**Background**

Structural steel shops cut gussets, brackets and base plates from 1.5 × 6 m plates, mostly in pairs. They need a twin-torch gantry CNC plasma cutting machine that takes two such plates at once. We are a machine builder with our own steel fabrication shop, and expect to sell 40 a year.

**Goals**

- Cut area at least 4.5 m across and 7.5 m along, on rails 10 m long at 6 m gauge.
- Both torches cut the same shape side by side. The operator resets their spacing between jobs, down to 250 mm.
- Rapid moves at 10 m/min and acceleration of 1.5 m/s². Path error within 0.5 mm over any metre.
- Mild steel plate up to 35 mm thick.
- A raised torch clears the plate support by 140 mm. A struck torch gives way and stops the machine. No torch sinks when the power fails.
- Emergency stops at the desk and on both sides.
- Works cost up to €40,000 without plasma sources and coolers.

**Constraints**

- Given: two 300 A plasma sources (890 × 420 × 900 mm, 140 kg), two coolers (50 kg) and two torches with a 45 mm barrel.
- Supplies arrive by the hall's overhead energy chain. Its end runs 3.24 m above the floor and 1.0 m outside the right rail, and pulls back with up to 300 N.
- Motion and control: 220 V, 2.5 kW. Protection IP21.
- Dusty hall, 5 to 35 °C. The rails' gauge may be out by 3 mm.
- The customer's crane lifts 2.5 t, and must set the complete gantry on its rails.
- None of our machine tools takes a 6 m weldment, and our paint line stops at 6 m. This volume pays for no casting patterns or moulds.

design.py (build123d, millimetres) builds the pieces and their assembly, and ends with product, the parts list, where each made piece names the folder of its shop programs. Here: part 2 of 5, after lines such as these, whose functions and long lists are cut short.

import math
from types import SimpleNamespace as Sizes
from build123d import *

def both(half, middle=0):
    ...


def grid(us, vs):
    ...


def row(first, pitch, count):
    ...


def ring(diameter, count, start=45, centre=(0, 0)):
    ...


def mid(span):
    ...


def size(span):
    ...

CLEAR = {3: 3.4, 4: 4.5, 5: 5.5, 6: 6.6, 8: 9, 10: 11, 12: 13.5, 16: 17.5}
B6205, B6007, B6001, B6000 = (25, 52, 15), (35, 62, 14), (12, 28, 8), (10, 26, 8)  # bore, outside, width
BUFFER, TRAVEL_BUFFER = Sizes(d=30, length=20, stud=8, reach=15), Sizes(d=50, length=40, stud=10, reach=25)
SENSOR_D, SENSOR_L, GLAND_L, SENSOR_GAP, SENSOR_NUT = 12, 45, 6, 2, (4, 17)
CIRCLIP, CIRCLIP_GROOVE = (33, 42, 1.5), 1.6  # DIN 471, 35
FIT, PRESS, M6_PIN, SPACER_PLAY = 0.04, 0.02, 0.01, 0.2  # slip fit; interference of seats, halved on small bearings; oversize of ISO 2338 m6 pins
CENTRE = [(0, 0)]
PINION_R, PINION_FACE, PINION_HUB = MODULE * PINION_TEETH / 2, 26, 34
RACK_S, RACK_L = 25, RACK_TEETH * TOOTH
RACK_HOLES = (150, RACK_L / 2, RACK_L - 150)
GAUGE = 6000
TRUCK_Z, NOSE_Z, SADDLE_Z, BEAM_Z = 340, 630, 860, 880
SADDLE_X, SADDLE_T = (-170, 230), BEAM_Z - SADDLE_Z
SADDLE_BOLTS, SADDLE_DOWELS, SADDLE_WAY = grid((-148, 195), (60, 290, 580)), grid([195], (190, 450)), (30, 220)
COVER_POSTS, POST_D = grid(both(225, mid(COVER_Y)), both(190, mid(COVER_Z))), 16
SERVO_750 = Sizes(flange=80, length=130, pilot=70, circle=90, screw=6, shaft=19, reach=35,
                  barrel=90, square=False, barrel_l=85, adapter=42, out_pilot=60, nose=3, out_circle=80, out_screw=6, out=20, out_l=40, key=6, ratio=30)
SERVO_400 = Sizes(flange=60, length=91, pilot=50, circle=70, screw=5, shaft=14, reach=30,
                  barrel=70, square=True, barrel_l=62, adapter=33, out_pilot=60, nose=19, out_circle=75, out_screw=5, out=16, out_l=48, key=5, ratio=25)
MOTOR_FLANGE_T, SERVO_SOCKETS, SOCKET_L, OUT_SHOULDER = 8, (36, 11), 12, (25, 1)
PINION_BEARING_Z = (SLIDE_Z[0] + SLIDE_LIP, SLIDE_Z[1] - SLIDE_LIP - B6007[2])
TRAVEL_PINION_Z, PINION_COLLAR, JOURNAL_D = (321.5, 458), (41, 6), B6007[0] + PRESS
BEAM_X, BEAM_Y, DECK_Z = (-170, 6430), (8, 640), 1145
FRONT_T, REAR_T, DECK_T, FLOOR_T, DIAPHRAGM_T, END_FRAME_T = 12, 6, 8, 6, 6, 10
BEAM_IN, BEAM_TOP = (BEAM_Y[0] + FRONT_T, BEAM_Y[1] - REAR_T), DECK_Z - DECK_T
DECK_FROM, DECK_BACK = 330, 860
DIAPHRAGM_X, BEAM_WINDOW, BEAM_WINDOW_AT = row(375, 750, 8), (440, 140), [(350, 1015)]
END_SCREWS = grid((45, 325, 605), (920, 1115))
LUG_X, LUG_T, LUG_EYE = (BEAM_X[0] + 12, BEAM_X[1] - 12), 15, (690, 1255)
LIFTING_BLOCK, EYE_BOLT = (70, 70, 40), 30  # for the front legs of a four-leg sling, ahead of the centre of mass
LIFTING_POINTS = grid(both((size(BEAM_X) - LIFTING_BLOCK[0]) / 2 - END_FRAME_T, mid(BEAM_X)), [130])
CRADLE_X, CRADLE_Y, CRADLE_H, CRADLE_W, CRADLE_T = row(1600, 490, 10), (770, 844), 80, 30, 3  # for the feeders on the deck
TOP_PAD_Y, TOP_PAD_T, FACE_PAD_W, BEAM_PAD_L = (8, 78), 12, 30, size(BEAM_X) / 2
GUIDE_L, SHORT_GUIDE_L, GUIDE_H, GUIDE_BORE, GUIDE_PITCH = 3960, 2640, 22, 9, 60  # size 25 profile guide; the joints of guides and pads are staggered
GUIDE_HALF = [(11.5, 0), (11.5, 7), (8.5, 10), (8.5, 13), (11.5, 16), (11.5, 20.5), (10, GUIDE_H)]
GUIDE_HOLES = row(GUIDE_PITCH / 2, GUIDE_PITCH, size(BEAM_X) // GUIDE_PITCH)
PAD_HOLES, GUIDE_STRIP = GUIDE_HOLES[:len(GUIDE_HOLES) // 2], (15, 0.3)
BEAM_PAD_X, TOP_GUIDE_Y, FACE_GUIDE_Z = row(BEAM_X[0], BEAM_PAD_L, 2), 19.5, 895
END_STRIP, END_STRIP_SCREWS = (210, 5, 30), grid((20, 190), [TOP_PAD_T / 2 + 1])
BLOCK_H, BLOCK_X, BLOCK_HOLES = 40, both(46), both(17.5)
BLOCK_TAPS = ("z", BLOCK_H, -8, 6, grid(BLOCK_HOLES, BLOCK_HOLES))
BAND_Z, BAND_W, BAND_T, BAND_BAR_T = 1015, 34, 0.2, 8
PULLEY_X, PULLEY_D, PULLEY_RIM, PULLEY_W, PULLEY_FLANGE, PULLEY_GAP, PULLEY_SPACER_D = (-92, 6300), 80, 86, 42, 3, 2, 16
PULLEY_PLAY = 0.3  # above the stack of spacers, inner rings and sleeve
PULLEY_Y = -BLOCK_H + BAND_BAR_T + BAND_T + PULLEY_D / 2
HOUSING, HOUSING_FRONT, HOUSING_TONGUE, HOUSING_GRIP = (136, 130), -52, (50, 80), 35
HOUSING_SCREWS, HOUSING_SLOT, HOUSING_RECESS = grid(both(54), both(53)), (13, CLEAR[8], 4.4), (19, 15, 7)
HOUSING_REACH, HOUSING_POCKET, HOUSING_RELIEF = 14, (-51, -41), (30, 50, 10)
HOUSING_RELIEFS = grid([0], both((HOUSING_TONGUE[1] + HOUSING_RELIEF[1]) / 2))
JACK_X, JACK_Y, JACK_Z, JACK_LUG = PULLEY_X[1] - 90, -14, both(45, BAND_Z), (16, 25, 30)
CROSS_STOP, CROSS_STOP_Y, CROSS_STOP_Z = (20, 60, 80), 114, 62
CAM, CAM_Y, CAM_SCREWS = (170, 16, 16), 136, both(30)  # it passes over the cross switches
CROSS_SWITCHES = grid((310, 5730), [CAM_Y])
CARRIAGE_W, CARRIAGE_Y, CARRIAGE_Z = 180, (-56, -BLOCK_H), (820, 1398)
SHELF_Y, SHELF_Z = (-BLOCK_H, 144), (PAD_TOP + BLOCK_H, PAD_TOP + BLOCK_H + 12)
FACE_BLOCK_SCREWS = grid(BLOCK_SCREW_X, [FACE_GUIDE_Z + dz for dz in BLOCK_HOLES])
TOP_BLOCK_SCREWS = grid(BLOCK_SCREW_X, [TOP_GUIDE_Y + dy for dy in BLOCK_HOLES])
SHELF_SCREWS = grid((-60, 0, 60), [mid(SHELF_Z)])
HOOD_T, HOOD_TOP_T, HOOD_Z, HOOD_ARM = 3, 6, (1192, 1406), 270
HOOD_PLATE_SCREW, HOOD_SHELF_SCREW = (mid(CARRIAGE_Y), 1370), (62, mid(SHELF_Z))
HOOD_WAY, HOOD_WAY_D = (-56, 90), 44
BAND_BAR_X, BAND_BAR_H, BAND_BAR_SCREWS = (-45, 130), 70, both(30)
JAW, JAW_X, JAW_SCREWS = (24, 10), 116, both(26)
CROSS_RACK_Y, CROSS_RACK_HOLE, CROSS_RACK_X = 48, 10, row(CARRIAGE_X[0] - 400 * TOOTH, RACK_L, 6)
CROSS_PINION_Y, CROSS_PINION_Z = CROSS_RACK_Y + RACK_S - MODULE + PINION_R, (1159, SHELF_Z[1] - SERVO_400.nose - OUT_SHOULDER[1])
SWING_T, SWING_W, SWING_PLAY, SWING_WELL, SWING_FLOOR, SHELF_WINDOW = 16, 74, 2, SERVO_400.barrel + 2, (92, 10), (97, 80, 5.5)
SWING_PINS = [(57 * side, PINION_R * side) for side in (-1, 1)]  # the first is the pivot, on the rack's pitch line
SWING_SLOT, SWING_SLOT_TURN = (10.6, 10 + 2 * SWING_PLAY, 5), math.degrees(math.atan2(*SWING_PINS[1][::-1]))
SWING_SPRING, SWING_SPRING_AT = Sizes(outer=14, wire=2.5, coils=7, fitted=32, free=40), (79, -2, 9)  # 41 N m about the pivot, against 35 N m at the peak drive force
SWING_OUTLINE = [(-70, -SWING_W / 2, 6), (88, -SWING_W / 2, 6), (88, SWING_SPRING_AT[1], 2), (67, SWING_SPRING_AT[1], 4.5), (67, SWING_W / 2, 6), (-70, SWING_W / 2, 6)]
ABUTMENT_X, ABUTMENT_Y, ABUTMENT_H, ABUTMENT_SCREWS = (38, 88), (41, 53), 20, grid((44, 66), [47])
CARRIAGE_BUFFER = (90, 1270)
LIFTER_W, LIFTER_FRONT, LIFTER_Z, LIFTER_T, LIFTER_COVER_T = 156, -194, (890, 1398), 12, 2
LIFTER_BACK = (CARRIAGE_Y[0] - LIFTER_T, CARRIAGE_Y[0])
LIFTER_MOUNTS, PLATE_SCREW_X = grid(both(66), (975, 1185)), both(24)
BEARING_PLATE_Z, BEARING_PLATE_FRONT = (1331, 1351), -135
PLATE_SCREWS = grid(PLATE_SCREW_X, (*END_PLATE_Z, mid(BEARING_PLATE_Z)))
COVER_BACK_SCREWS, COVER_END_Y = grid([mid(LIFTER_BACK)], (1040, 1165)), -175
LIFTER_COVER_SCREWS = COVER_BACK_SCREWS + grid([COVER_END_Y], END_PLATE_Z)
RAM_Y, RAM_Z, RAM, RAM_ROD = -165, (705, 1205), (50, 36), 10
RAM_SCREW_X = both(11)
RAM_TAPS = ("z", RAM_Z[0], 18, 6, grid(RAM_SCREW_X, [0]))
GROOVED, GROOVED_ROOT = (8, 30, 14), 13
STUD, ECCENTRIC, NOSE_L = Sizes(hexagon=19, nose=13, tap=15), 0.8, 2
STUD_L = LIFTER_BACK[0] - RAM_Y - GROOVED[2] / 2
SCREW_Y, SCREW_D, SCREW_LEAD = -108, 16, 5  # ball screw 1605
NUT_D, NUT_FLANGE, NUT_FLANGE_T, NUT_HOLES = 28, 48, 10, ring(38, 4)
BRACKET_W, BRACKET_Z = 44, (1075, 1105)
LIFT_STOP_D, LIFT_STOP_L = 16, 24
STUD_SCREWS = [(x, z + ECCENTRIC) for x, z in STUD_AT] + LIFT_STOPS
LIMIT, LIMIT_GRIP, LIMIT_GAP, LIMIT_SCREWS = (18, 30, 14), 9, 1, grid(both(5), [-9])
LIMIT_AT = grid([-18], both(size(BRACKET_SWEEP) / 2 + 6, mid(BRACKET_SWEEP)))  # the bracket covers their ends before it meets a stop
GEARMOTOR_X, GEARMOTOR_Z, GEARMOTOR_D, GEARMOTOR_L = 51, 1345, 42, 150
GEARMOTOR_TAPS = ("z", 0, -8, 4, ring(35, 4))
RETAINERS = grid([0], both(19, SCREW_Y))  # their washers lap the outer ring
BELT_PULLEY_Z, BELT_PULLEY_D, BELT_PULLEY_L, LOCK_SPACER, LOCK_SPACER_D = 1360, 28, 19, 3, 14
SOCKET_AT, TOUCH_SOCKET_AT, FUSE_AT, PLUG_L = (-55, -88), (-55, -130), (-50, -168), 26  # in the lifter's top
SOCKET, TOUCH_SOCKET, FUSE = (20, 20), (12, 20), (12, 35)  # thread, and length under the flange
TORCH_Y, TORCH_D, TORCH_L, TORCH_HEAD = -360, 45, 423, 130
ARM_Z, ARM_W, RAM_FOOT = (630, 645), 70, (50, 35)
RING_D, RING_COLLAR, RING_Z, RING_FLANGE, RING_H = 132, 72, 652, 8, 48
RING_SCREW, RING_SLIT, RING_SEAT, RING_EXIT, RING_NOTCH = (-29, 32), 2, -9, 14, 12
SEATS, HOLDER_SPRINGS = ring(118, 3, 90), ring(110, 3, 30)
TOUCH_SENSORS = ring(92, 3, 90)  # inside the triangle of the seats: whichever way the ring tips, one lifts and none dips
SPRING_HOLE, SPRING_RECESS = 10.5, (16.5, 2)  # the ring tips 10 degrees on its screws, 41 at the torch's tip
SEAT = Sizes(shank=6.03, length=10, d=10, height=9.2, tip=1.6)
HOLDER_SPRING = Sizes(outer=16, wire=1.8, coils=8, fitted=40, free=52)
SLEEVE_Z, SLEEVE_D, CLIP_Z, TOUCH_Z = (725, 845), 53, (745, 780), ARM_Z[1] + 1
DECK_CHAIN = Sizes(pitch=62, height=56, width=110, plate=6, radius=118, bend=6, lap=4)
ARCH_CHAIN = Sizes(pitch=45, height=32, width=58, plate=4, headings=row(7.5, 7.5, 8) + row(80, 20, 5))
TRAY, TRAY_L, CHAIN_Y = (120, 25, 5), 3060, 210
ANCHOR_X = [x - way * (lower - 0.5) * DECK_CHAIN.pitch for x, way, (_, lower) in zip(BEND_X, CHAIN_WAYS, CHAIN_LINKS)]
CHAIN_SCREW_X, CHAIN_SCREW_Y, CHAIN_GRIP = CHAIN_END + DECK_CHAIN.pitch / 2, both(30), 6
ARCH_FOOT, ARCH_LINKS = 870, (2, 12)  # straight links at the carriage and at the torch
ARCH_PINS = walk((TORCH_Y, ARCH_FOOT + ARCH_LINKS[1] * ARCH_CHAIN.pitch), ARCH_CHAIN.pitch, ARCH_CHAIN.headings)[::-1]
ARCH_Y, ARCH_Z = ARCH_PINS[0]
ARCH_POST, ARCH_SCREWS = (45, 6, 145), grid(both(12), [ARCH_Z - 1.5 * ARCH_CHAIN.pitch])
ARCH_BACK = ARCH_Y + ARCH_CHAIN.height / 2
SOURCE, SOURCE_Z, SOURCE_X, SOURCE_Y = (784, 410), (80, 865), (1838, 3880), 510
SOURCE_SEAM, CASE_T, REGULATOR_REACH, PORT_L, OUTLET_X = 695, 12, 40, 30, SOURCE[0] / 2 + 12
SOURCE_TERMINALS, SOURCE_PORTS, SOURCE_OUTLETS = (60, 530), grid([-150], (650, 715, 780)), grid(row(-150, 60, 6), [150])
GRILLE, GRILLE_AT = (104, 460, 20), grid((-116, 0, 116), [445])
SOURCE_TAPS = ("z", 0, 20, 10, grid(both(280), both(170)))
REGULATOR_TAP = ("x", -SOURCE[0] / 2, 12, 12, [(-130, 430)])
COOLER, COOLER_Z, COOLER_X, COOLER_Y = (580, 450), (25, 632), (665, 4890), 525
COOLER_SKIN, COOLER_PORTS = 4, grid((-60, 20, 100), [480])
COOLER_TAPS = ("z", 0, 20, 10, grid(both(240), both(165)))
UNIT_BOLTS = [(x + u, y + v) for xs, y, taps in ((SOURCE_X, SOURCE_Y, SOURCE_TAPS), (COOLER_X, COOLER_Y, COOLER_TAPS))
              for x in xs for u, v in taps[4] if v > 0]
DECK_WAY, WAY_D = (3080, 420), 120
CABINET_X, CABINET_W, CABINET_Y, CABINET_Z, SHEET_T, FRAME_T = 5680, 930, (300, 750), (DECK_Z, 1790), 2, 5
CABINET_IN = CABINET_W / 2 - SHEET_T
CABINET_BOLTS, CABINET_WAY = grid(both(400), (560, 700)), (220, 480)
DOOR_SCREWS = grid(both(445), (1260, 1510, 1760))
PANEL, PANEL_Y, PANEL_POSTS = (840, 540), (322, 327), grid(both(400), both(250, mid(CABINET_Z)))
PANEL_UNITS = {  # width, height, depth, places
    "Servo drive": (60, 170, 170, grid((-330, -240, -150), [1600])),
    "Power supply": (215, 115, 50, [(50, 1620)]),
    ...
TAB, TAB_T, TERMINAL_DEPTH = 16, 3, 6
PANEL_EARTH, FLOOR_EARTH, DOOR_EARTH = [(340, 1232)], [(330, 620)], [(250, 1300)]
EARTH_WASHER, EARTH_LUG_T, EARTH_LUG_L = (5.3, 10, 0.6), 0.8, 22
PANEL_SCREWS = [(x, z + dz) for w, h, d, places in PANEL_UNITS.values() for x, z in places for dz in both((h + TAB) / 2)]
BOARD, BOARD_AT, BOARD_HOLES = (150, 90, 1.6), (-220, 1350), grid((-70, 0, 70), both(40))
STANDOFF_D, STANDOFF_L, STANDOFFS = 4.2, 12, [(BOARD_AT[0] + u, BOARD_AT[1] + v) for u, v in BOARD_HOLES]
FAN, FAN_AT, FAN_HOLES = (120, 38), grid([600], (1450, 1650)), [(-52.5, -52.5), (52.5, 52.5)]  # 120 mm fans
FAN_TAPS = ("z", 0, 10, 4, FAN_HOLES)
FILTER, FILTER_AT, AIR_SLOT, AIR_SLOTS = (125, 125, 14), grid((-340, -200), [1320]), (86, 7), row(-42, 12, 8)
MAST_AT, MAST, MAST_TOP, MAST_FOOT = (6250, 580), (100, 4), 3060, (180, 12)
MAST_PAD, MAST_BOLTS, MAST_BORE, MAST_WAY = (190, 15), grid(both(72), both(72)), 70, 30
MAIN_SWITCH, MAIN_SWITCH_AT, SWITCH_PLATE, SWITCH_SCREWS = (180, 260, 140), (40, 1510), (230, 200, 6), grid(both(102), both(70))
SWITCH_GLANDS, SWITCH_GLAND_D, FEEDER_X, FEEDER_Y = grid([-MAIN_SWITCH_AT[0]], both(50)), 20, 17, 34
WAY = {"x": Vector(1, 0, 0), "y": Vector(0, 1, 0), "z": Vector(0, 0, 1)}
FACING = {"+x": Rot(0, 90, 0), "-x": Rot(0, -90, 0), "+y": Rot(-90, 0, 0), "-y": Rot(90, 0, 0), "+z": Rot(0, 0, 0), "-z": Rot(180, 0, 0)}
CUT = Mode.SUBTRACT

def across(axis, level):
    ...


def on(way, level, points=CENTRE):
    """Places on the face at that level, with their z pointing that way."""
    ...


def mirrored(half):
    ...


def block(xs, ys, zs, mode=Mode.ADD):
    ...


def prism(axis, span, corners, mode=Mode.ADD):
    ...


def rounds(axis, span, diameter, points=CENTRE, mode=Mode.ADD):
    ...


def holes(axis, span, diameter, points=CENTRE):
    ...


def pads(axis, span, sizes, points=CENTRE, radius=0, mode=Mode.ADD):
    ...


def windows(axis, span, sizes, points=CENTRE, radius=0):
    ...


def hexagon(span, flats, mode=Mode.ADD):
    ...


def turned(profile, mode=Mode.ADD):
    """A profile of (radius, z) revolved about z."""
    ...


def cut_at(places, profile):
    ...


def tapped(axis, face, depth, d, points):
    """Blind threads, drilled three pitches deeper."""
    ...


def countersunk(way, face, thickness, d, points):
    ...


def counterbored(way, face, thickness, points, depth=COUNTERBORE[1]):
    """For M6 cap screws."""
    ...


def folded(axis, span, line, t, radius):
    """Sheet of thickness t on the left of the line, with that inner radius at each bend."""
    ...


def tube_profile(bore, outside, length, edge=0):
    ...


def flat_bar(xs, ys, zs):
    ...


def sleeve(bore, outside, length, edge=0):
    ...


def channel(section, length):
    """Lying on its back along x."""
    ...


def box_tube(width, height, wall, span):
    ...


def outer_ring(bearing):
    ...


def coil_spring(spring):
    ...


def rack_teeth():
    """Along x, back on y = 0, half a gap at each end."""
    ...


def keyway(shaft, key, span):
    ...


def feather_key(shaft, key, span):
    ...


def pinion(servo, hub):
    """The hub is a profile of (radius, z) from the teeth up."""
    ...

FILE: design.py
def make_travel_pinion():
    seat, groove, top = [z - TRAVEL_PINION_Z[0] for z in (PINION_BEARING_Z[0], PINION_BEARING_Z[1] + B6007[2], TRAVEL_PINION_Z[1])]
    collar, journal, root, neck = PINION_COLLAR[0] / 2, JOURNAL_D / 2, CIRCLIP[0] / 2, seat - PINION_COLLAR[1]
    return pinion(SERVO_750, [(PINION_HUB / 2, neck), (collar, neck), (collar, seat), (journal, seat), (journal, groove), (root, groove),
                              (root, groove + CIRCLIP_GROOVE), (journal, groove + CIRCLIP_GROOVE), (journal, top - 1), (journal - 1, top)])


def make_cross_pinion():
    return pinion(SERVO_400, [(PINION_HUB / 2, size(CROSS_PINION_Z))])


def reducer_top(s):
    return s.barrel_l + s.adapter


def reducer_taps(s):
    return [("z", 0, 12, s.out_screw, ring(s.out_circle, 4)), ("z", reducer_top(s), -14, s.screw, ring(s.circle, 4))]


def shaft_tap(s):
    """DIN 332 centre thread."""
    return ("z", -s.out_l, 12, s.out_screw, CENTRE)


def carrier_profile(s, play=0):
    r, journal, carrier, shoulder = s.out / 2 + play, OUT_SHOULDER[0] / 2 + play, s.out_pilot / 2 - 4 + play, -s.nose - OUT_SHOULDER[1]
    return [(0, -s.out_l), (r, -s.out_l), (r, shoulder), (journal, shoulder), (journal, 22 - play), (carrier, 22 - play), (carrier, 40 + play), (0, 40 + play)]


def sun_profile(s, play=0):
    hub, top = s.shaft / 2 + 7 + play, reducer_top(s) - 6 + play
    return [(0, 40.1 - 2 * play), (5 + play, 40.1 - 2 * play), (5 + play, s.barrel_l - 3 - play), (hub, s.barrel_l - 3 - play), (hub, top), (0, top)]


def reducer_housing(s):
    """Its output face is at z = 0."""
    top = reducer_top(s)
    with BuildPart() as part:
        if s.square:
            pads("z", (0, s.barrel_l), (s.barrel, s.barrel), radius=6)
        else:
            rounds("z", (0, s.barrel_l), s.barrel)
        rounds("z", (-s.nose, 0), s.out_pilot - 0.04)
        pads("z", (s.barrel_l, top), (s.flange, s.flange), radius=4)
        turned(carrier_profile(s, 0.04), CUT)
        turned(sun_profile(s, 0.04), CUT)
        holes("z", (top - 7, top), s.shaft + 8)
        holes("z", (top - 3.5, top), s.pilot)
        for taps in reducer_taps(s):
            tapped(*taps)
    return part.part


def reducer_output(s):
    with BuildPart() as part:
        turned(carrier_profile(s, -0.005))
        feather_key(s.out, s.key, (1.5 - s.out_l, -s.nose - 2.5))
        tapped(*shaft_tap(s))
    return part.part


def reducer_input(s):
    with BuildPart() as part:
        turned(sun_profile(s))
        holes("z", (reducer_top(s) - s.reach - 1, reducer_top(s)), s.shaft + 0.02)
        keyway(s.shaft, s.key, (reducer_top(s) - s.reach - 1, reducer_top(s)))
    return part.part


def rotor_profile(s, play=0):
    r, core, top = s.shaft / 2 + play, s.flange / 4 + play, s.length - 35 + play
    return [(0, -s.reach), (r, -s.reach), (r, 15 - play), (core, 15 - play), (core, top), (0, top)]


def servo_case(s):
    """Flange on z = 0; encoder cap on top; power and encoder sockets toward +x."""
    with BuildPart() as part:
        pads("z", (0, s.length - 22), (s.flange, s.flange), radius=4)
        windows("z", (MOTOR_FLANGE_T, s.length), (30, 30), grid(both(s.flange / 2), both(s.flange / 2)), 7)
        turned([(0, s.length - 22), (s.flange / 2 - 4, s.length - 22), (s.flange / 2 - 4, s.length, 3), (0, s.length)])
        rounds("z", (-3, 0), s.pilot - 0.04)
        pads("x", (s.flange / 2 - 8, s.flange / 2 + SOCKET_L), (20, 14), grid([0], [s.length - drop for drop in SERVO_SOCKETS]), 2)
        turned(rotor_profile(s, 0.04), CUT)
        holes("z", (0, MOTOR_FLANGE_T), CLEAR[s.screw], ring(s.circle, 4))
    return part.part


def servo_rotor(s):
    with BuildPart() as part:
        turned(rotor_profile(s))
        feather_key(s.shaft, s.key, (2 - s.reach, -8))
    return part.part


# ---- Beam

def make_beam_front():
    span = (BEAM_Y[0], BEAM_IN[0])
    with BuildPart() as part:
        block(BEAM_X, span, (BEAM_Z, BEAM_TOP))
        windows("y", span, (100, HOUSING_TONGUE[1] + 1), grid(PULLEY_X, [BAND_Z]), 8)
        holes("y", span, 8, [(x + u, BAND_Z + v) for x in PULLEY_X for u, v in HOUSING_SCREWS])
    return part.part


def make_beam_rear():
    return flat_bar(BEAM_X, (BEAM_IN[1], BEAM_Y[1]), (BEAM_Z, BEAM_TOP))


def make_beam_floor():
    return flat_bar((SADDLE_X[1], GAUGE - SADDLE_X[1]), BEAM_IN, (BEAM_Z, BEAM_Z + FLOOR_T))


def beam_foot(outer):
    span = both(SADDLE_T / 2)
    with BuildPart() as part:
        block((outer, SADDLE_X[1]), BEAM_IN, span)
        holes("z", span, 16, SADDLE_BOLTS)
        holes("z", span, 12, SADDLE_DOWELS)
        holes("z", span, 90, [SADDLE_WAY])
    return part.part


def make_left_beam_foot():
    return beam_foot(BEAM_X[0])


def make_right_beam_foot():
    return beam_foot(GAUGE - BEAM_X[1])


def make_diaphragm():
    span = both(DIAPHRAGM_T / 2)
    with BuildPart() as part:
        block(span, BEAM_IN, (BEAM_Z + FLOOR_T, BEAM_TOP))
        chamfer(part.edges().filter_by(Axis.X), 12)
        windows("x", span, BEAM_WINDOW, BEAM_WINDOW_AT, 40)
        windows("x", span, (20, BAND_W + 20), [(round(PULLEY_Y + PULLEY_D / 2), BAND_Z)], 5)
    return part.part


def make_end_frame():
    span = both(END_FRAME_T / 2)
    with BuildPart() as part:
        block(span, BEAM_IN, (BEAM_Z + SADDLE_T, BEAM_TOP))
        windows("x", span, BEAM_WINDOW, BEAM_WINDOW_AT, 40)
        holes("x", span, 6, END_SCREWS)
    return part.part


def make_beam_cover():
    span = both(SHEET_T / 2)
    with BuildPart() as part:
        pads("x", span, (size(BEAM_IN), BEAM_TOP - BEAM_Z - 8), [(mid(BEAM_IN), mid((BEAM_Z + 8, BEAM_TOP)))], 5)
        holes("x", span, CLEAR[6], END_SCREWS)
    return part.part


def make_deck():
    span, (left, right), (front, rear) = (BEAM_TOP, DECK_Z), BEAM_X, BEAM_Y
    with BuildPart() as part:
        prism("z", span, [(left, front), (right, front), (right, DECK_BACK, 10), (DECK_FROM, DECK_BACK, 10), (DECK_FROM, rear, 10), (left, rear)])
        holes("z", span, CLEAR[10], UNIT_BOLTS)
        holes("z", span, 8, [(CABINET_X + x, y) for x, y in CABINET_BOLTS])
        holes("z", span, 5, [(CABINET_X + x, y) for x, y in FLOOR_EARTH])
        holes("z", span, MAST_WAY, [MAST_AT])
        holes("z", span, EYE_BOLT + 2, LIFTING_POINTS)
        holes("z", span, SENSOR_D, CROSS_SWITCHES)
        holes("z", span, WAY_D, [DECK_WAY, (CABINET_X + CABINET_WAY[0], CABINET_WAY[1])])
    return part.part


def make_lifting_lug():
    span, (y, z) = both(LUG_T / 2), LUG_EYE
    with BuildPart() as part:
        prism("x", span, [(y - 210, DECK_Z), (y - 50, DECK_Z), (y + 33, z - 33), (y - 30, z + 35)])
        rounds("x", span, 96, [LUG_EYE])
        holes("x", span, 56, [LUG_EYE])
    return part.part


def make_lifting_block():
    """It takes an M30 eye bolt, DIN 580, while the beam or the gantry is lifted."""
    span = (-LIFTING_BLOCK[2], 0)
    with BuildPart() as part:
        pads("z", span, LIFTING_BLOCK)
        holes("z", span, EYE_BOLT)
    return part.part


def make_cable_cradle():
    front, rear = CRADLE_Y
    with BuildPart() as part:
        folded("x", both(CRADLE_W / 2), [(rear, CRADLE_H), (rear, CRADLE_T), (front, CRADLE_T), (front, CRADLE_H)], CRADLE_T, CRADLE_T)
    return part.part


def top_pad(start):
    rack = [x + dx - start for x in CROSS_RACK_X for dx in RACK_HOLES]
    with BuildPart() as part:
        block((0, BEAM_PAD_L), TOP_PAD_Y, (0, TOP_PAD_T))
        holes("z", (0, TOP_PAD_T), 6, grid(PAD_HOLES, [TOP_GUIDE_Y]))
        holes("z", (0, TOP_PAD_T), 6, [(x, CROSS_RACK_Y + CROSS_RACK_HOLE) for x in rack if 0 < x < BEAM_PAD_L])
    return part.part


def make_left_top_pad():
    with BuildPart() as part:
        add(top_pad(BEAM_PAD_X[0]))
        tapped("y", TOP_PAD_Y[0], 9, 5, END_STRIP_SCREWS)
    return part.part


def make_end_strip():
    length, t, height = END_STRIP
    with BuildPart() as part:
        block((0, length), (-t, 0), (0, height))
        holes("y", (-t, 0), CLEAR[5], END_STRIP_SCREWS)
    return part.part


def make_right_top_pad():
    return top_pad(BEAM_PAD_X[1])


def make_face_pad():
    with BuildPart() as part:
        block((0, BEAM_PAD_L), (0, BEAM_Y[0]), both(FACE_PAD_W / 2))
        holes("y", (0, BEAM_Y[0]), 6, grid(PAD_HOLES, [0]))
    return part.part


def guide(length):
    with BuildPart() as part:
        prism("x", (0, length), mirrored(GUIDE_HALF))
        counterbored("+z", GUIDE_H, GUIDE_H, [(x, 0) for x in GUIDE_HOLES if x < length], GUIDE_BORE)
    return part.part


def make_guide_block():
    with BuildPart() as part:
        block(both(29), both(24), (5.5, BLOCK_H))
        block(both(42), both(23), (6, BLOCK_H - 1.5))  # end caps with wipers
        prism("x", both(42), mirrored([(y + 0.04, z + 0.04 * (z == GUIDE_H)) for y, z in GUIDE_HALF]), CUT)
        block(both(42), both(GUIDE_STRIP[0] / 2 + 0.5), (GUIDE_H, GUIDE_H + 2 * GUIDE_STRIP[1]), CUT)
        tapped(*BLOCK_TAPS)
    return part.part


def make_cross_rack():
    with BuildPart() as part:
        rack_teeth()
        holes("z", both(RACK_S / 2), CLEAR[6], grid(RACK_HOLES, [CROSS_RACK_HOLE]))
    return part.part


def make_cross_stop():
    t, width, height = CROSS_STOP
    with BuildPart() as part:
        block(both(t / 2), both(width / 2), (0, height))
        holes("x", both(t), BUFFER.stud, [(0, CROSS_STOP_Z)])
    return part.part


def make_chain_tray():
    with BuildPart() as part:
        add(channel(TRAY, TRAY_L))
        holes("z", (0, TRAY[2]), 5, grid([size(ANCHOR_X) / 2], CHAIN_SCREW_Y))
    return part.part


def make_pulley_housing():
    """Its tongue reaches through the beam's face; the band leaves toward +x."""
    face, (left, floor) = BEAM_Y[0], HOUSING_POCKET
    with BuildPart() as part:
        pads("y", (HOUSING_FRONT, face), HOUSING)
        pads("y", (face, face + HOUSING_REACH), HOUSING_TONGUE, radius=3)
        windows("y", (floor, face + HOUSING_REACH), (2 * HOUSING[0], PULLEY_W + 2 * PULLEY_GAP + PULLEY_PLAY), [(left + HOUSING[0], PULLEY_PLAY / 2)], 10.5)
        windows("y", (face - HOUSING_RELIEF[2], face), HOUSING_RELIEF, HOUSING_RELIEFS, 8.5)
        windows("y", (HOUSING_FRONT, face), HOUSING_SLOT, HOUSING_SCREWS, HOUSING_SLOT[2])
        windows("y", (HOUSING_FRONT, face - HOUSING_GRIP), HOUSING_RECESS, HOUSING_SCREWS, HOUSING_RECESS[2])
        holes("z", both(HOUSING[1]), B6001[0] - PRESS, [(0, PULLEY_Y)])
    return part.part


def make_band_pulley():
    seat, depth, rim, tread = (B6001[1] - PRESS / 2) / 2, B6001[2], PULLEY_RIM / 2, PULLEY_D / 2
    half = [(seat - 2, depth), (seat, depth), (seat, 0.5), (seat + 0.5, 0), (rim - 0.5, 0), (rim, 0.5), (rim, PULLEY_FLANGE), (tread, PULLEY_FLANGE)]
    with BuildPart() as part:
        turned(half + [(r, PULLEY_W - z) for r, z in reversed(half)])
    return part.part


def make_pulley_sleeve():
    # between the inner rings: it keeps the force that presses the pin in off the balls
    return sleeve(B6001[0] + SPACER_PLAY, PULLEY_SPACER_D, PULLEY_W - 2 * B6001[2])


def make_pulley_spacer():
    return sleeve(B6001[0] + SPACER_PLAY, PULLEY_SPACER_D, PULLEY_GAP)


def make_jack_lug():
    t, reach, height = JACK_LUG
    with BuildPart() as part:
        block(both(t / 2), (-reach, 0), both(height / 2))
        holes("x", both(t), 8, [(JACK_Y, 0)])
    return part.part


def endless(centres, diameter, t, width):
    with BuildPart() as part:
        with BuildSketch():
            SlotCenterToCenter(centres, diameter + 2 * t)
            SlotCenterToCenter(centres, diameter, mode=CUT)
        extrude(amount=width / 2, both=True)
    return part.part


# ---- Carriages

def make_carriage_plate():
    with BuildPart() as part:
        block(both(CARRIAGE_W / 2), CARRIAGE_Y, CARRIAGE_Z)
        counterbored("-y", CARRIAGE_Y[0], size(CARRIAGE_Y), FACE_BLOCK_SCREWS + SHELF_SCREWS + grid(BAND_BAR_SCREWS, [BAND_Z]))
        holes("y", CARRIAGE_Y, 6, LIFTER_MOUNTS)
        for side in (-1, 1):
            tapped("x", side * CARRIAGE_W / 2, -side * 11, 5, [HOOD_PLATE_SCREW])
    return part.part


def make_carriage_shelf():
    with BuildPart() as part:
        block(both(CARRIAGE_W / 2), SHELF_Y, SHELF_Z)
        counterbored("+z", SHELF_Z[1], size(SHELF_Z), TOP_BLOCK_SCREWS)
        windows("z", SHELF_Z, SHELF_WINDOW, [(0, CROSS_PINION_Y)], SHELF_WINDOW[2])
        holes("z", SHELF_Z, 8, [(x, CROSS_PINION_Y + y) for x, y in SWING_PINS])
        holes("z", SHELF_Z, 5, [(x, CROSS_PINION_Y + y) for x, y in ABUTMENT_SCREWS])
        holes("z", SHELF_Z, CLEAR[5], grid(CAM_SCREWS, [CAM_Y]))
        tapped("y", SHELF_Y[0], 14, 6, SHELF_SCREWS)
        for side in (-1, 1):
            tapped("x", side * CARRIAGE_W / 2, -side * 11, 5, [HOOD_SHELF_SCREW])
    return part.part


def make_switch_cam():
    with BuildPart() as part:
        pads("z", (-CAM[2], 0), CAM)
        tapped("z", 0, -10, 5, grid(CAM_SCREWS, [0]))
    return part.part


def make_hood_side():
    """The hood covers the cross drive; its arm carries the energy chain."""
    span, (low, top), rear = both(HOOD_T / 2), HOOD_Z, SHELF_Y[1] + HOOD_T + 1
    with BuildPart() as part:
        prism("x", span, [(CARRIAGE_Y[0], low), (rear, low), (rear, top - 86, 10), (HOOD_ARM - 15, top - 51, 20), (HOOD_ARM, top - 26), (HOOD_ARM, top), (CARRIAGE_Y[0], top)])
        holes("x", span, CLEAR[5], [HOOD_PLATE_SCREW, HOOD_SHELF_SCREW])
        holes("x", span, CLEAR[8], [CARRIAGE_BUFFER])
    return part.part


def make_hood_top():
    span = (HOOD_Z[1] - HOOD_TOP_T, HOOD_Z[1])
    with BuildPart() as part:
        block(both(CARRIAGE_W / 2), (CARRIAGE_Y[0], HOOD_ARM), span)
        holes("z", span, 5, grid(both(CHAIN_SCREW_X), [CHAIN_Y + y for y in CHAIN_SCREW_Y]))
        holes("z", span, HOOD_WAY_D, [HOOD_WAY])
    return part.part


def make_hood_back():
    return flat_bar(both(CARRIAGE_W / 2), (0, HOOD_T), (HOOD_Z[0], HOOD_Z[1] - HOOD_TOP_T))


def make_arch_post():
    width, t, height = ARCH_POST
    with BuildPart() as part:
        block(both(width / 2), (0, t), (0, height))
        holes("y", (0, t), 5, [(x, z - HOOD_Z[1]) for x, z in ARCH_SCREWS])
    return part.part


def make_band_bar():
    with BuildPart() as part:
        block(BAND_BAR_X, (0, BAND_BAR_T), both(BAND_BAR_H / 2))
        holes("y", (0, BAND_BAR_T), 6, grid(BAND_BAR_SCREWS, [0]))
        holes("y", (0, BAND_BAR_T), CLEAR[6], grid([JAW_X], JAW_SCREWS))
    return part.part


def make_band_jaw():
    with BuildPart() as part:
        block(both(JAW[0] / 2), (0, JAW[1]), both(BAND_BAR_H / 2))
        holes("y", (0, JAW[1]), 6, grid([0], JAW_SCREWS))
    return part.part


def make_swing_plate():
    """It swings about its left pin to follow the rack; the right pin holds it down, and keeps the teeth from jumping.

    Its middle hangs in the shelf's window, which brings the reducer's shaft down to the rack."""
    span, floor = (0, SWING_T), (-SWING_FLOOR[1], 0)
    with BuildPart() as part:
        prism("z", span, SWING_OUTLINE)
        pads("z", floor, (SWING_FLOOR[0], SWING_W))
        windows("z", span, (SWING_WELL, 2 * SWING_W))
        holes("z", floor, SERVO_400.out_pilot)
        holes("z", floor, CLEAR[5], ring(SERVO_400.out_circle, 4))
        holes("z", span, 10, SWING_PINS[:1])
        with BuildSketch(), Locations(SWING_PINS[1]):
            RectangleRounded(*SWING_SLOT, rotation=SWING_SLOT_TURN)
        extrude(amount=SWING_T, mode=CUT)
    return part.part


def make_spring_abutment():
    with BuildPart() as part:
        block(ABUTMENT_X, ABUTMENT_Y, (0, ABUTMENT_H))
        holes("z", (0, ABUTMENT_H), CLEAR[5], ABUTMENT_SCREWS)
        holes("y", ABUTMENT_Y, 8, [SWING_SPRING_AT[::2]])
    return part.part


def make_swing_spring():
    return coil_spring(SWING_SPRING)


# ---- Lifters

def make_lifter_back():
    with BuildPart() as part:
        block(both(LIFTER_W / 2), LIFTER_BACK, LIFTER_Z)
        holes("y", LIFTER_BACK, CLEAR[6], LIFTER_MOUNTS)
        countersunk("+y", LIFTER_BACK[1], LIFTER_T, 5, PLATE_SCREWS)
        countersunk("+y", LIFTER_BACK[1], LIFTER_T, 8, STUD_SCREWS)
        holes("y", LIFTER_BACK, 3, [(x + u, z + way * v) for (x, z), way in zip(LIMIT_AT, (1, -1)) for u, v in LIMIT_SCREWS])
        for side in (-1, 1):
            tapped("x", side * LIFTER_W / 2, -side * 10, 4, COVER_BACK_SCREWS)
    return part.part


def lifter_end():
    with BuildPart() as part:
        prism("z", both(LIFTER_T / 2), mirrored([(LIFTER_W / 2, LIFTER_FRONT, 3), (LIFTER_W / 2, LIFTER_BACK[0])]))
        tapped("y", LIFTER_BACK[0], -10, 5, grid(PLATE_SCREW_X, [0]))
        for side in (-1, 1):
            tapped("x", side * LIFTER_W / 2, -side * 10, 4, [(COVER_END_Y, 0)])
    return part.part


def make_lifter_top():
    with BuildPart() as part:
        add(lifter_end())
        holes("z", both(LIFTER_T), SOCKET[0], [SOCKET_AT])
        holes("z", both(LIFTER_T), FUSE[0], [TOUCH_SOCKET_AT, FUSE_AT])
    return part.part


def make_lifter_bottom():
    top = LIFTER_T / 2
    with BuildPart() as part:
        add(lifter_end())
        windows("z", both(top), (RAM[0] + RAM_ROD + 3, RAM[1] + 3), [(0, RAM_Y)], 6.5)
        holes("z", (top - B6000[2] - 1.5, top), B6000[1] + FIT / 2, [(0, SCREW_Y)])  # the screw's floating bearing
    return part.part

def make_bearing_plate():
    (low, top), motor = BEARING_PLATE_Z, (GEARMOTOR_X, SCREW_Y)
    with BuildPart() as part:
        block((-34, LIFTER_W / 2 - 1), (BEARING_PLATE_FRONT, LIFTER_BACK[0]), BEARING_PLATE_Z)
        holes("z", (top - 2 * B6000[2], top), B6000[1], [(0, SCREW_Y)])
        holes("z", BEARING_PLATE_Z, 23, [(0, SCREW_Y), motor])  # the motor shifts in its holes to tighten the belt
        holes("z", (low, GEARMOTOR_Z), GEARMOTOR_D + 1, [motor])
        holes("z", BEARING_PLATE_Z, CLEAR[4], [(GEARMOTOR_X + x, SCREW_Y + y) for x, y in GEARMOTOR_TAPS[4]])
        tapped("z", top, -11, 5, RETAINERS)
        tapped("y", LIFTER_BACK[0], -10, 5, grid(PLATE_SCREW_X, [mid(BEARING_PLATE_Z)]))
    return part.part


def make_roller_stud():
    """Its foot is tapped off centre: turned by its hexagon, it sets the roller against the slide bar."""
    with BuildPart() as part:
        hexagon((0, STUD_L - NOSE_L), STUD.hexagon)
        rounds("z", (0, STUD_L), STUD.nose)
        tapped("z", STUD_L, -STUD.tap, GROOVED[0], CENTRE)
        tapped("z", 0, STUD.tap, 8, [(0, ECCENTRIC)])
    return part.part


def make_lift_stop():
    with BuildPart() as part:
        rounds("z", (0, LIFT_STOP_L), LIFT_STOP_D)
        tapped("z", 0, STUD.tap, 8, CENTRE)
    return part.part


def make_grooved_roller():
    with BuildPart() as part:
        add(outer_ring(GROOVED))
        with Locations((0, 0, GROOVED[2] / 2)):
            Torus(GROOVED_ROOT + RAM_ROD / 2, RAM_ROD / 2 + 0.02, mode=CUT)
    return part.part


def make_slide_bar():
    """An aluminium bar with a hardened rod let into each edge."""
    with BuildPart() as part:
        pads("z", RAM_Z, RAM, radius=2)
        rounds("z", RAM_Z, RAM_ROD, grid(both(RAM[0] / 2), [0]))
        tapped(*RAM_TAPS)
        counterbored("-y", -RAM[1] / 2, RAM[1], grid(RAM_SCREW_X, [mid(BRACKET_Z)]))
    return part.part


def make_nut_bracket():
    front, back, height = RAM_Y + RAM[1] / 2 - SCREW_Y, LIFTER_BACK[0] - LIMIT[2] - LIMIT_GAP - SCREW_Y, size(BRACKET_Z)
    with BuildPart() as part:
        block(both(BRACKET_W / 2), (front, back), (0, height))
        holes("z", (0, height), NUT_D + 0.6)  # the nut finds the screw's line before it is tightened
        tapped("z", 0, 12, 5, NUT_HOLES)
        tapped("y", front, 13, 6, grid(RAM_SCREW_X, [height / 2]))
    return part.part


def make_ball_screw():
    low, high, top = LIFTER_Z[0] + LIFTER_T, BEARING_PLATE_Z[1] - 2 * B6000[2], BELT_PULLEY_Z + BELT_PULLEY_L
    with BuildPart() as part:
        rounds("z", (low + 5, high - 8), SCREW_D)
        rounds("z", (low, high), 14)
        rounds("z", (low - B6000[2], BEARING_PLATE_Z[1]), B6000[0] + PRESS / 2)
        rounds("z", (high, BELT_PULLEY_Z), B6000[0])
        rounds("z", (BELT_PULLEY_Z, top), 7.98)
        block(both(4), (-4, -3.5), (BELT_PULLEY_Z, top), CUT)
    return part.part


def make_ball_nut():
    with BuildPart() as part:
        rounds("z", (-NUT_FLANGE_T, 0), NUT_FLANGE)
        block(both(20), both(NUT_FLANGE), (-NUT_FLANGE_T, 0), Mode.INTERSECT)
        rounds("z", (0, 40), NUT_D - 0.04)
        holes("z", (-NUT_FLANGE_T, 40), SCREW_D + 0.1)
        holes("z", (-NUT_FLANGE_T, 0), CLEAR[5], NUT_HOLES)
    return part.part


def make_lock_spacer():
    return sleeve(B6000[0] + SPACER_PLAY, LOCK_SPACER_D, LOCK_SPACER)


def make_lift_motor():
    r = GEARMOTOR_D / 2
    with BuildPart() as part:
        turned([(4.04, 2), (10.98, 2), (10.98, 0), (r, 0), (r, -38), (r - 1, -39), (r - 1, -GEARMOTOR_L, 3), (0, -GEARMOTOR_L),
                (0, -30.04), (10.04, -30.04), (10.04, -14.96), (4.04, -14.96)])
        tapped(*GEARMOTOR_TAPS)
    return part.part


def make_lift_motor_shaft():
    top = BELT_PULLEY_Z + BELT_PULLEY_L - GEARMOTOR_Z
    with BuildPart() as part:
        turned([(0, -30), (10, -30), (10, -15), (3.99, -15), (3.99, top), (0, top)])
        block(both(4), (-4, -3.5), (top - BELT_PULLEY_L, top), CUT)
    return part.part


def make_belt_pulley():
    """HTD 3M, 30 teeth."""
    r, top = BELT_PULLEY_D / 2, BELT_PULLEY_L
    with BuildPart() as part:
        turned([(4, 0), (10, 0), (10, 7), (r + 2, 7), (r + 2, 8), (r, 8), (r, top - 1), (r + 2, top - 1), (r + 2, top), (4, top)])
        holes("z", (8, top - 1), 1.8, ring(BELT_PULLEY_D - 0.6, 30, 0))
        holes("y", (-11, 0), 4, [(0, 3.5)])
    return part.part


def make_limit_switch():
    with BuildPart() as part:
        pads("z", (0, LIMIT[2]), LIMIT, radius=1.5)
        holes("z", (0, LIMIT[2]), CLEAR[3], LIMIT_SCREWS)
        holes("z", (LIMIT_GRIP, LIMIT[2]), 6, LIMIT_SCREWS)
    return part.part


def panel_fitting(d, length):
    """A socket or fuse holder that is screwed through a plate."""
    with BuildPart() as part:
        turned([(0, -length), (d / 2 - 1, -length), (d / 2 - 1, -LIFTER_T), (d / 2, -LIFTER_T), (d / 2, 0), (d / 2 + 2, 0), (d / 2 + 2, 3),
                (d / 2 + 1, 3), (d / 2 + 1, PLUG_L), (0, PLUG_L)])
    return part.part


def make_lifter_cover():
    half, front, back = LIFTER_W / 2 + LIFTER_COVER_T, LIFTER_FRONT - LIFTER_COVER_T, LIFTER_BACK[1]
    with BuildPart() as part:
        folded("z", LIFTER_Z, [(-half, back), (-half, front), (half, front), (half, back)], LIFTER_COVER_T, LIFTER_COVER_T)
        holes("x", both(half), CLEAR[4], LIFTER_COVER_SCREWS)
    return part.part


# ---- Breakaway holders and torches

def make_holder_foot():
    span = (0, RAM_Z[0] - ARM_Z[1])
    with BuildPart() as part:
        pads("z", span, RAM_FOOT)
        holes("z", span, CLEAR[6], RAM_TAPS[4])
    return part.part


def make_holder_arm():
    span, ram = (0, size(ARM_Z)), RAM_Y - TORCH_Y
    with BuildPart() as part:
        rounds("z", span, RING_D)
        block(both(ARM_W / 2), (0, ram + RAM_FOOT[1] / 2), span)
        holes("z", span, TORCH_D + 13)
        holes("z", span, CLEAR[6], grid(RAM_SCREW_X, [ram]))
        holes("z", span, 6, SEATS)
        holes("z", span, 5, HOLDER_SPRINGS)
    return part.part


def make_pointed_seat():
    s, r = SEAT, SEAT.shank / 2
    with BuildPart() as part:
        turned([(0, -s.length), (r - 0.4, -s.length), (r, 1 - s.length), (r, 0), (s.d / 2, 0), (s.d / 2, s.height - (s.d - s.tip) / 2), (s.tip / 2, s.height), (0, s.height)])
    return part.part


def make_clamp_ring():
    bore, flange, collar = TORCH_D / 2, RING_D / 2, RING_COLLAR / 2
    with BuildPart() as part:
        turned([(bore, 0), (flange - 1, 0), (flange, 1), (flange, RING_FLANGE), (collar, RING_FLANGE), (collar, RING_H - 1),
                (collar - 1, RING_H), (bore + 1, RING_H), (bore, RING_H - 1)])
        cut_at(on("+z", 0, SEATS), [(0, 0), (3, 0), (1.5, 1.5), (1.5, RING_FLANGE), (0, RING_FLANGE)])
        holes("z", (0, RING_FLANGE), SPRING_HOLE, HOLDER_SPRINGS)
        holes("z", (RING_FLANGE - SPRING_RECESS[1], RING_FLANGE), SPRING_RECESS[0], HOLDER_SPRINGS)
        holes("z", (0, RING_FLANGE), SENSOR_D, TOUCH_SENSORS)
        block((-flange, 0), both(RING_SLIT / 2), (0, RING_H), CUT)
        holes("y", (0, collar), 6, [RING_SCREW])
        holes("y", (-collar, 0), CLEAR[6], [RING_SCREW])
        for notch in ((-collar, RING_SEAT), (RING_EXIT, collar)):
            holes("y", notch, RING_NOTCH, [RING_SCREW])
            block((-flange, RING_SCREW[0]), notch, both(RING_NOTCH / 2, RING_SCREW[1]), CUT)
    return part.part


def make_holder_spring():
    return coil_spring(HOLDER_SPRING)


def revolved(profile):
    with BuildPart() as part:
        turned(profile)
    return part.part


def make_torch_body():
    """The torch's parts have their z from its tip."""
    r = TORCH_D / 2 - 0.02
    return revolved([(0, 26), (2, 26), (2, 58), (4, 58), (4, 46), (13, 46), (13, 60), (19, 60), (19, 75), (r, 75),
                     (r, TORCH_L), (r - 3, TORCH_L), (r - 3, TORCH_HEAD), (0, TORCH_HEAD)])


def make_electrode():
    return revolved([(0, 16), (3, 16), (5, 19), (5, 46), (4, 46), (4, 56), (2.8, 56), (2.8, 22), (0, 22)])


def make_swirl_ring():
    return revolved([(5.03, 30), (8.97, 30), (8.97, 46), (5.03, 46)])


def make_nozzle():
    return revolved([(1.2, 4), (3, 4), (8, 15), (8, 24), (11, 24), (11, 36), (9, 36), (9, 30), (6.5, 30), (6.5, 17), (1.2, 8)])


def make_retaining_cap():
    r = TORCH_D / 2 - 0.5
    return revolved([(8.05, 17), (12, 17), (12, 24), (14, 24), (r, 45), (r, 75), (19, 75), (19, 58), (16, 58), (16, 42), (11.05, 30), (11.05, 24), (8.05, 24)])


def make_shield():
    return revolved([(2.5, 0), (5, 0), (14, 14), (14, 24), (12, 24), (12, 15), (4, 2), (2.5, 2)])


# ---- Energy chains

def chain_links(axis, pins, chain, width, bars):
    """Two rows of side plates through the pins, with an inner and an outer cross bar on the links listed."""
    links = [Pos((a[0] + b[0]) / 2, (a[1] + b[1]) / 2) * Rot(0, 0, math.degrees(math.atan2(b[1] - a[1], b[0] - a[0]))) for a, b in zip(pins, pins[1:])]
    waist = chain.height - 4
    for level in (-width / 2, width / 2 - chain.plate):
        with BuildSketch(across(axis, level)) as plates:
            with Locations(*pins):
                Circle(chain.height / 2)
            with Locations(*links):
                Rectangle(chain.pitch - 10, waist)
            with Locations(*pins):
                Circle(0.2 * chain.height, mode=CUT)
        extrude(plates.sketch, chain.plate, dir=WAY[axis])
    with BuildSketch(across(axis, chain.plate - width / 2)) as rungs:
        with Locations(*[link * Pos(0, v) for link in links[bars] for v in both(waist / 2 - 2)]):
            Rectangle(0.45 * chain.pitch, 3)
    extrude(rungs.sketch, width - 2 * chain.plate, dir=WAY[axis])


def narrow(chain):
    return chain.width - 2 * chain.plate - 1


def chain_bracket(x, z, width):
    span = (z - DECK_CHAIN.height / 2, z - DECK_CHAIN.height / 2 + CHAIN_GRIP)
    block(both(18, x), both(width / 2 - 1), span)
    holes("z", span, CLEAR[5], grid([x], CHAIN_SCREW_Y))


def chain_lower_run(links):
    """From under the bend's centre toward +x."""
    c = DECK_CHAIN
    with BuildPart() as part:
        chain_links("y", grid(row(0, c.pitch, links + 1), [0]), c, narrow(c), slice(0, -1))
        chain_bracket((links - 0.5) * c.pitch, 0, narrow(c))
    return part.part


def chain_upper_run(links):
    c = DECK_CHAIN
    lap = grid(row(c.lap * c.pitch, -c.pitch, c.lap), [0])
    bend = ring(2 * c.radius, 2 * c.bend, 90, (0, c.radius))[c.bend:0:-1]
    with BuildPart() as part:
        chain_links("y", lap + bend + grid(row(0, c.pitch, links + 1), [2 * c.radius]), c, c.width, slice(c.lap + 2, -1))
        chain_bracket((links - 0.5) * c.pitch, 2 * c.radius, c.width)
    return part.part


def make_arch_chain_root():
    c, bracket = ARCH_CHAIN, (ARCH_BACK - CHAIN_GRIP, ARCH_BACK)
    with BuildPart() as part:
        chain_links("x", grid([ARCH_Y], row(ARCH_Z, -c.pitch, ARCH_LINKS[0] + 1)), c, narrow(c), slice(0, 1))
        block(both(narrow(c) / 2 - 1), bracket, both(12, ARCH_SCREWS[0][1]))
        holes("y", bracket, CLEAR[5], ARCH_SCREWS)
    return part.part


def make_arch_chain():
    c = ARCH_CHAIN
    lap = grid([ARCH_Y], row(ARCH_Z - c.pitch, -c.pitch, ARCH_LINKS[0])[::-1])
    pins = lap + ARCH_PINS + grid([TORCH_Y], row(ARCH_FOOT, c.pitch, ARCH_LINKS[1])[::-1])
    with BuildPart() as part:
        chain_links("x", pins, c, c.width, slice(len(lap) + 2, None))
        pads("z", (SLEEVE_Z[1], pins[-1][1] - 9), (c.width - 1, SLEEVE_D + 1), [(0, TORCH_Y)], 8)
        rounds("z", SLEEVE_Z, SLEEVE_D, [(0, TORCH_Y)])
        holes("z", (SLEEVE_Z[0], pins[-1][1] - 9), TORCH_D - 0.04, [(0, TORCH_Y)])
        block(both(1.5), (TORCH_Y, TORCH_Y + SLEEVE_D), (SLEEVE_Z[0], SLEEVE_Z[1] - 20), CUT)
    return part.part


def make_hose_clip():
    with BuildPart() as part:
        turned(tube_profile(SLEEVE_D, SLEEVE_D + 1.6, 9))
        block(both(9), (SLEEVE_D / 2 + 0.2, SLEEVE_D / 2 + 9), (0, 9))
    return part.part


# ---- Power sources and coolers: their fronts are toward +x

def lifting_eyes(top, places):
    rounds("z", (top, top + 8), 24, places)
    with Locations(*[Pos(x, y, top + 28) * Rot(0, 0, -40) * FACING["-y"] for x, y in places]):
        Torus(19, 6)


def source_side(inset):
    end, (low, top) = SOURCE[0] / 2, SOURCE_Z
    return [(-end, low), (end - 35, low), (end, low + 125), (end, SOURCE_SEAM), (end - 28, top - inset), (-end, top - inset)]


def make_source_case():
    half = SOURCE[1] / 2
    with BuildPart() as part:
        prism("y", both(half), source_side(0))
        block(both(SOURCE[0]), both(half - CASE_T), (0, SOURCE_Z[1] - CASE_T), CUT)
        for side in (-1, 1):
            windows("y", (side * half, side * (half - 3)), (SOURCE[0], 5), [(0, SOURCE_SEAM)])
            windows("y", (side * half, side * (half - 9)), (100, 500), [(245, 385)], 6)
            rounds("y", (side * half, side * (half + 3)), 13, grid((-360, -130, 90, 335), (110, SOURCE_SEAM - 25)) + grid((-360, 335), [820]))
        lifting_eyes(SOURCE_Z[1], [(-345, 150), (325, -150)])
    return part.part


def make_source_chassis():
    end = SOURCE[0] / 2
    with BuildPart() as part:
        prism("y", both(SOURCE[1] / 2 - CASE_T), source_side(CASE_T))
        pads("z", (50, SOURCE_Z[0]), (70, 40), grid(both(200), both(165)))
        for y in both(165):
            rounds("y", both(14, y), 74, grid(both(200), [38]))  # castors
        rounds("z", (0, SOURCE_Z[0]), 32, SOURCE_TAPS[4])
        windows("x", (end - GRILLE[2], end), GRILLE, GRILLE_AT)
        windows("x", (end - 22, end), (80, 40), [(110, 800)])  # ammeter
        rounds("x", (end - 25, end + 8), 26, grid(row(-20, 50, 4), [735]) + [(-130, 775)])  # switches and current knob
        rounds("x", (end - 30, OUTLET_X), 34, SOURCE_OUTLETS)
        pads("x", (-end - 90, -end), (230, 90), [SOURCE_TERMINALS], 4)
        rounds("x", (-end - PORT_L, -end), 24, SOURCE_PORTS)
        for d in (260, 200, 140, 80):  # fan guard
            rounds("x", (-end - 6, -end), d, [(40, 270)])
            holes("x", (-end - 6, -end), d - 24, [(40, 270)])
        tapped(*SOURCE_TAPS)
        tapped(*REGULATOR_TAP)
    return part.part


def make_source_grille():
    width, height, depth = GRILLE
    with BuildPart() as part:
        pads("x", (-depth, -2), GRILLE)
        windows("x", (-12, 0), (width - 10, 14), grid([0], row(21 - height / 2, 22, 20)))
    return part.part


def make_air_regulator():
    with BuildPart() as part:
        turned([(0, -105), (18, -105, 10), (18, -22), (24, -22), (24, 20), (15, 20), (15, 45, 3), (0, 45)])
        rounds("x", (0, REGULATOR_REACH), 20)
        rounds("x", (REGULATOR_REACH, REGULATOR_REACH + 10), REGULATOR_TAP[3])
        rounds("y", (-42, 0), 36)
    return part.part


def make_cooler_chassis():
    end, half, (low, top) = COOLER[0] / 2, COOLER[1] / 2, COOLER_Z
    with BuildPart() as part:
        block((-end, end - COOLER_SKIN), both(half - COOLER_SKIN), (low, top - COOLER_SKIN))
        rounds("z", (0, low), 50, COOLER_TAPS[4])
        windows("x", (-end, 10 - end), (330, 10), grid([0], row(90, 20, 12)))
        rounds("x", (-end - PORT_L, -end), 24, COOLER_PORTS)
        tapped(*COOLER_TAPS)
    return part.part


def make_cooler_panels():
    end, half, (low, top), t = COOLER[0] / 2, COOLER[1] / 2, COOLER_Z, COOLER_SKIN
    with BuildPart() as part:
        block((15 - end, end - 15), both(half + 3), (top - 26, top))  # lid
        block(both(end - 32), both(half), (low + 48, top))
        block((0, end), both(half - 22), (low + 60, top))
        block((-end, end - t), both(half - t), (low, top - t), CUT)
        for side in (-1, 1):
            windows("y", (side * half, side * (half - t)), (70, 5), grid(row(-100, 92, 4), row(150, 15, 13)))
            rounds("y", (side * half, side * (half + 2)), 10, grid(both(245), (88, 335, 575)) + [(0, 88)])
        windows("x", (end - t, end), (52, 10), grid(row(-144, 72, 5), row(115, 15, 13)))
        pads("x", (end, end + 25), (190, 95), [(0, 450)], 30)  # level gauge
        rounds("z", (top, top + 12), 70)  # filler cap with dipstick
        rounds("x", (end, end + 18), 22, [(-140, 520), (110, 340)])
        lifting_eyes(top, [(end - 35, 45 - half), (35 - end, half - 45)])
    return part.part


# ---- Electrical cabinet and mast

def make_cabinet_shell():
    (front, rear), (low, top) = CABINET_Y, CABINET_Z
    with BuildPart() as part:
        folded("x", both(CABINET_IN), [(rear, top), (front, top), (front, low), (rear, low)], SHEET_T, SHEET_T)
        holes("z", (low, low + SHEET_T), CLEAR[8], CABINET_BOLTS)
        holes("z", (low, low + SHEET_T), CLEAR[5], FLOOR_EARTH)
        holes("z", (low, low + SHEET_T), WAY_D, [CABINET_WAY])
    return part.part


def make_cabinet_end():
    (front, rear), (low, top) = CABINET_Y, CABINET_Z
    with BuildPart() as part:
        prism("x", both(SHEET_T / 2), [(rear, top), (front, top, 2 * SHEET_T), (front, low, 2 * SHEET_T), (rear, low)])
    return part.part


def make_cabinet_fan_end():
    with BuildPart() as part:
        add(make_cabinet_end())
        for y, z in FAN_AT:
            windows("x", both(SHEET_T), AIR_SLOT, [(y, z + v) for v in AIR_SLOTS], 3)
            holes("x", both(SHEET_T), CLEAR[4], [(y + u, z + v) for u, v in FAN_HOLES])
    return part.part


def door_frame(half, zs, screws):
    with BuildPart() as part:
        block(both(half), (-FRAME_T, 0), zs)
        windows("y", (-FRAME_T, 0), (2 * half - 56, size(zs) - 64), [(0, mid(zs))], 10)
        holes("y", (-FRAME_T, 0), 5, screws)
    return part.part


def door(half, zs, screws):
    pads("y", (0, SHEET_T), (2 * half, size(zs) - 8), [(0, mid(zs))], 5)
    holes("y", (0, SHEET_T), CLEAR[5], screws)


def make_cabinet_frame():
    return door_frame(CABINET_IN, (CABINET_Z[0] + SHEET_T, CABINET_Z[1] - SHEET_T), DOOR_SCREWS)


def make_cabinet_door():
    with BuildPart() as part:
        door(CABINET_IN, CABINET_Z, DOOR_SCREWS)
        for x, z in FILTER_AT:
            windows("y", (0, SHEET_T), AIR_SLOT, [(x, z + v) for v in AIR_SLOTS], 3)
            holes("y", (0, SHEET_T), CLEAR[4], [(x + u, z - v) for u, v in FAN_HOLES])
        holes("y", (0, SHEET_T), CLEAR[5], DOOR_EARTH)
    return part.part


def make_panel_post():
    return sleeve(6, POST_D, PANEL_Y[0] - CABINET_Y[0] - SHEET_T)


def make_mounting_panel():
    with BuildPart() as part:
        pads("y", PANEL_Y, PANEL, [(0, mid(CABINET_Z))], 5)
        holes("y", PANEL_Y, CLEAR[6], PANEL_POSTS)
        holes("y", PANEL_Y, 4, PANEL_SCREWS)
        holes("y", PANEL_Y, 5, PANEL_EARTH)
        holes("y", PANEL_Y, STANDOFF_D, STANDOFFS)
    return part.part


def terminal_row(width):
    count = min(width // 15, 20)
    return row(7 - 7 * count, 14, count)


def panel_unit(name):
    """A case on two screw tabs, its back on y = 0, with a row of terminals above and below."""
    width, height, depth, _ = PANEL_UNITS[name]
    with BuildPart() as part:
        pads("y", (0, depth), (width, height), radius=2)
        pads("y", (0, TAB_T), (TAB + 4, height + 2 * TAB), radius=3)
        holes("y", (0, TAB_T), CLEAR[4], grid([0], both((height + TAB) / 2)))
        windows("y", (depth - TERMINAL_DEPTH, depth), (12, 12), grid(terminal_row(width), both(height / 2 - 8)))
    return part.part


def make_earth_lug():
    bore, ring_d, _ = EARTH_WASHER
    with BuildPart() as part:
        rounds("z", (0, EARTH_LUG_T), ring_d)
        block((0, EARTH_LUG_L - 4), both(2), (0, EARTH_LUG_T))
        rounds("x", (EARTH_LUG_L - 10, EARTH_LUG_L), 5.5, [(0, 3)])
        holes("z", (0, EARTH_LUG_T), bore)
    return part.part


def make_relay_board():
    with BuildPart() as part:
        pads("z", (0, BOARD[2]), BOARD)
        holes("z", (0, BOARD[2]), 3.2, BOARD_HOLES)
    return part.part


def make_fan():
    side, depth = FAN
    with BuildPart() as part:
        pads("z", (0, depth), (side, side), radius=6)
        holes("z", (0, depth), side - 6)
        rounds("z", (3, depth), 50)
        with Locations(*[Rot(0, 0, 72 * k) * Pos(40.5, 0, depth / 2) * Rot(35, 0, 0) for k in range(5)]):
            Box(35, 26, 1.5)
        tapped(*FAN_TAPS)
    return part.part


def make_air_filter():
    span = (0, FILTER[2])
    with BuildPart() as part:
        pads("z", span, FILTER, radius=6)
        windows("z", span, AIR_SLOT, grid([0], AIR_SLOTS), 3)
        windows("z", (0, FILTER[2] - 4), (94, 94), radius=4)
        holes("z", span, CLEAR[4], grid(*zip(*FAN_HOLES)))
    return part.part


def mast_flange(side, t, hole):
    with BuildPart() as part:
        pads("z", (0, t), (side, side), radius=10)
        holes("z", (0, t), hole, MAST_BOLTS)
        holes("z", (0, t), MAST_BORE)
    return part.part


def make_mast_pad():
    return mast_flange(*MAST_PAD, 10)


def make_mast_foot():
    return mast_flange(*MAST_FOOT, CLEAR[10])


def make_mast():
    foot = DECK_Z + MAST_PAD[1] + MAST_FOOT[1]
    with BuildPart() as part:
        add(box_tube(MAST[0], *MAST, (0, MAST_TOP - foot)))
        holes("y", (0, MAST[0]), SWITCH_GLAND_D + 2, [(MAIN_SWITCH_AT[1] + z - foot, 0) for _, z in SWITCH_GLANDS])
    return part.part
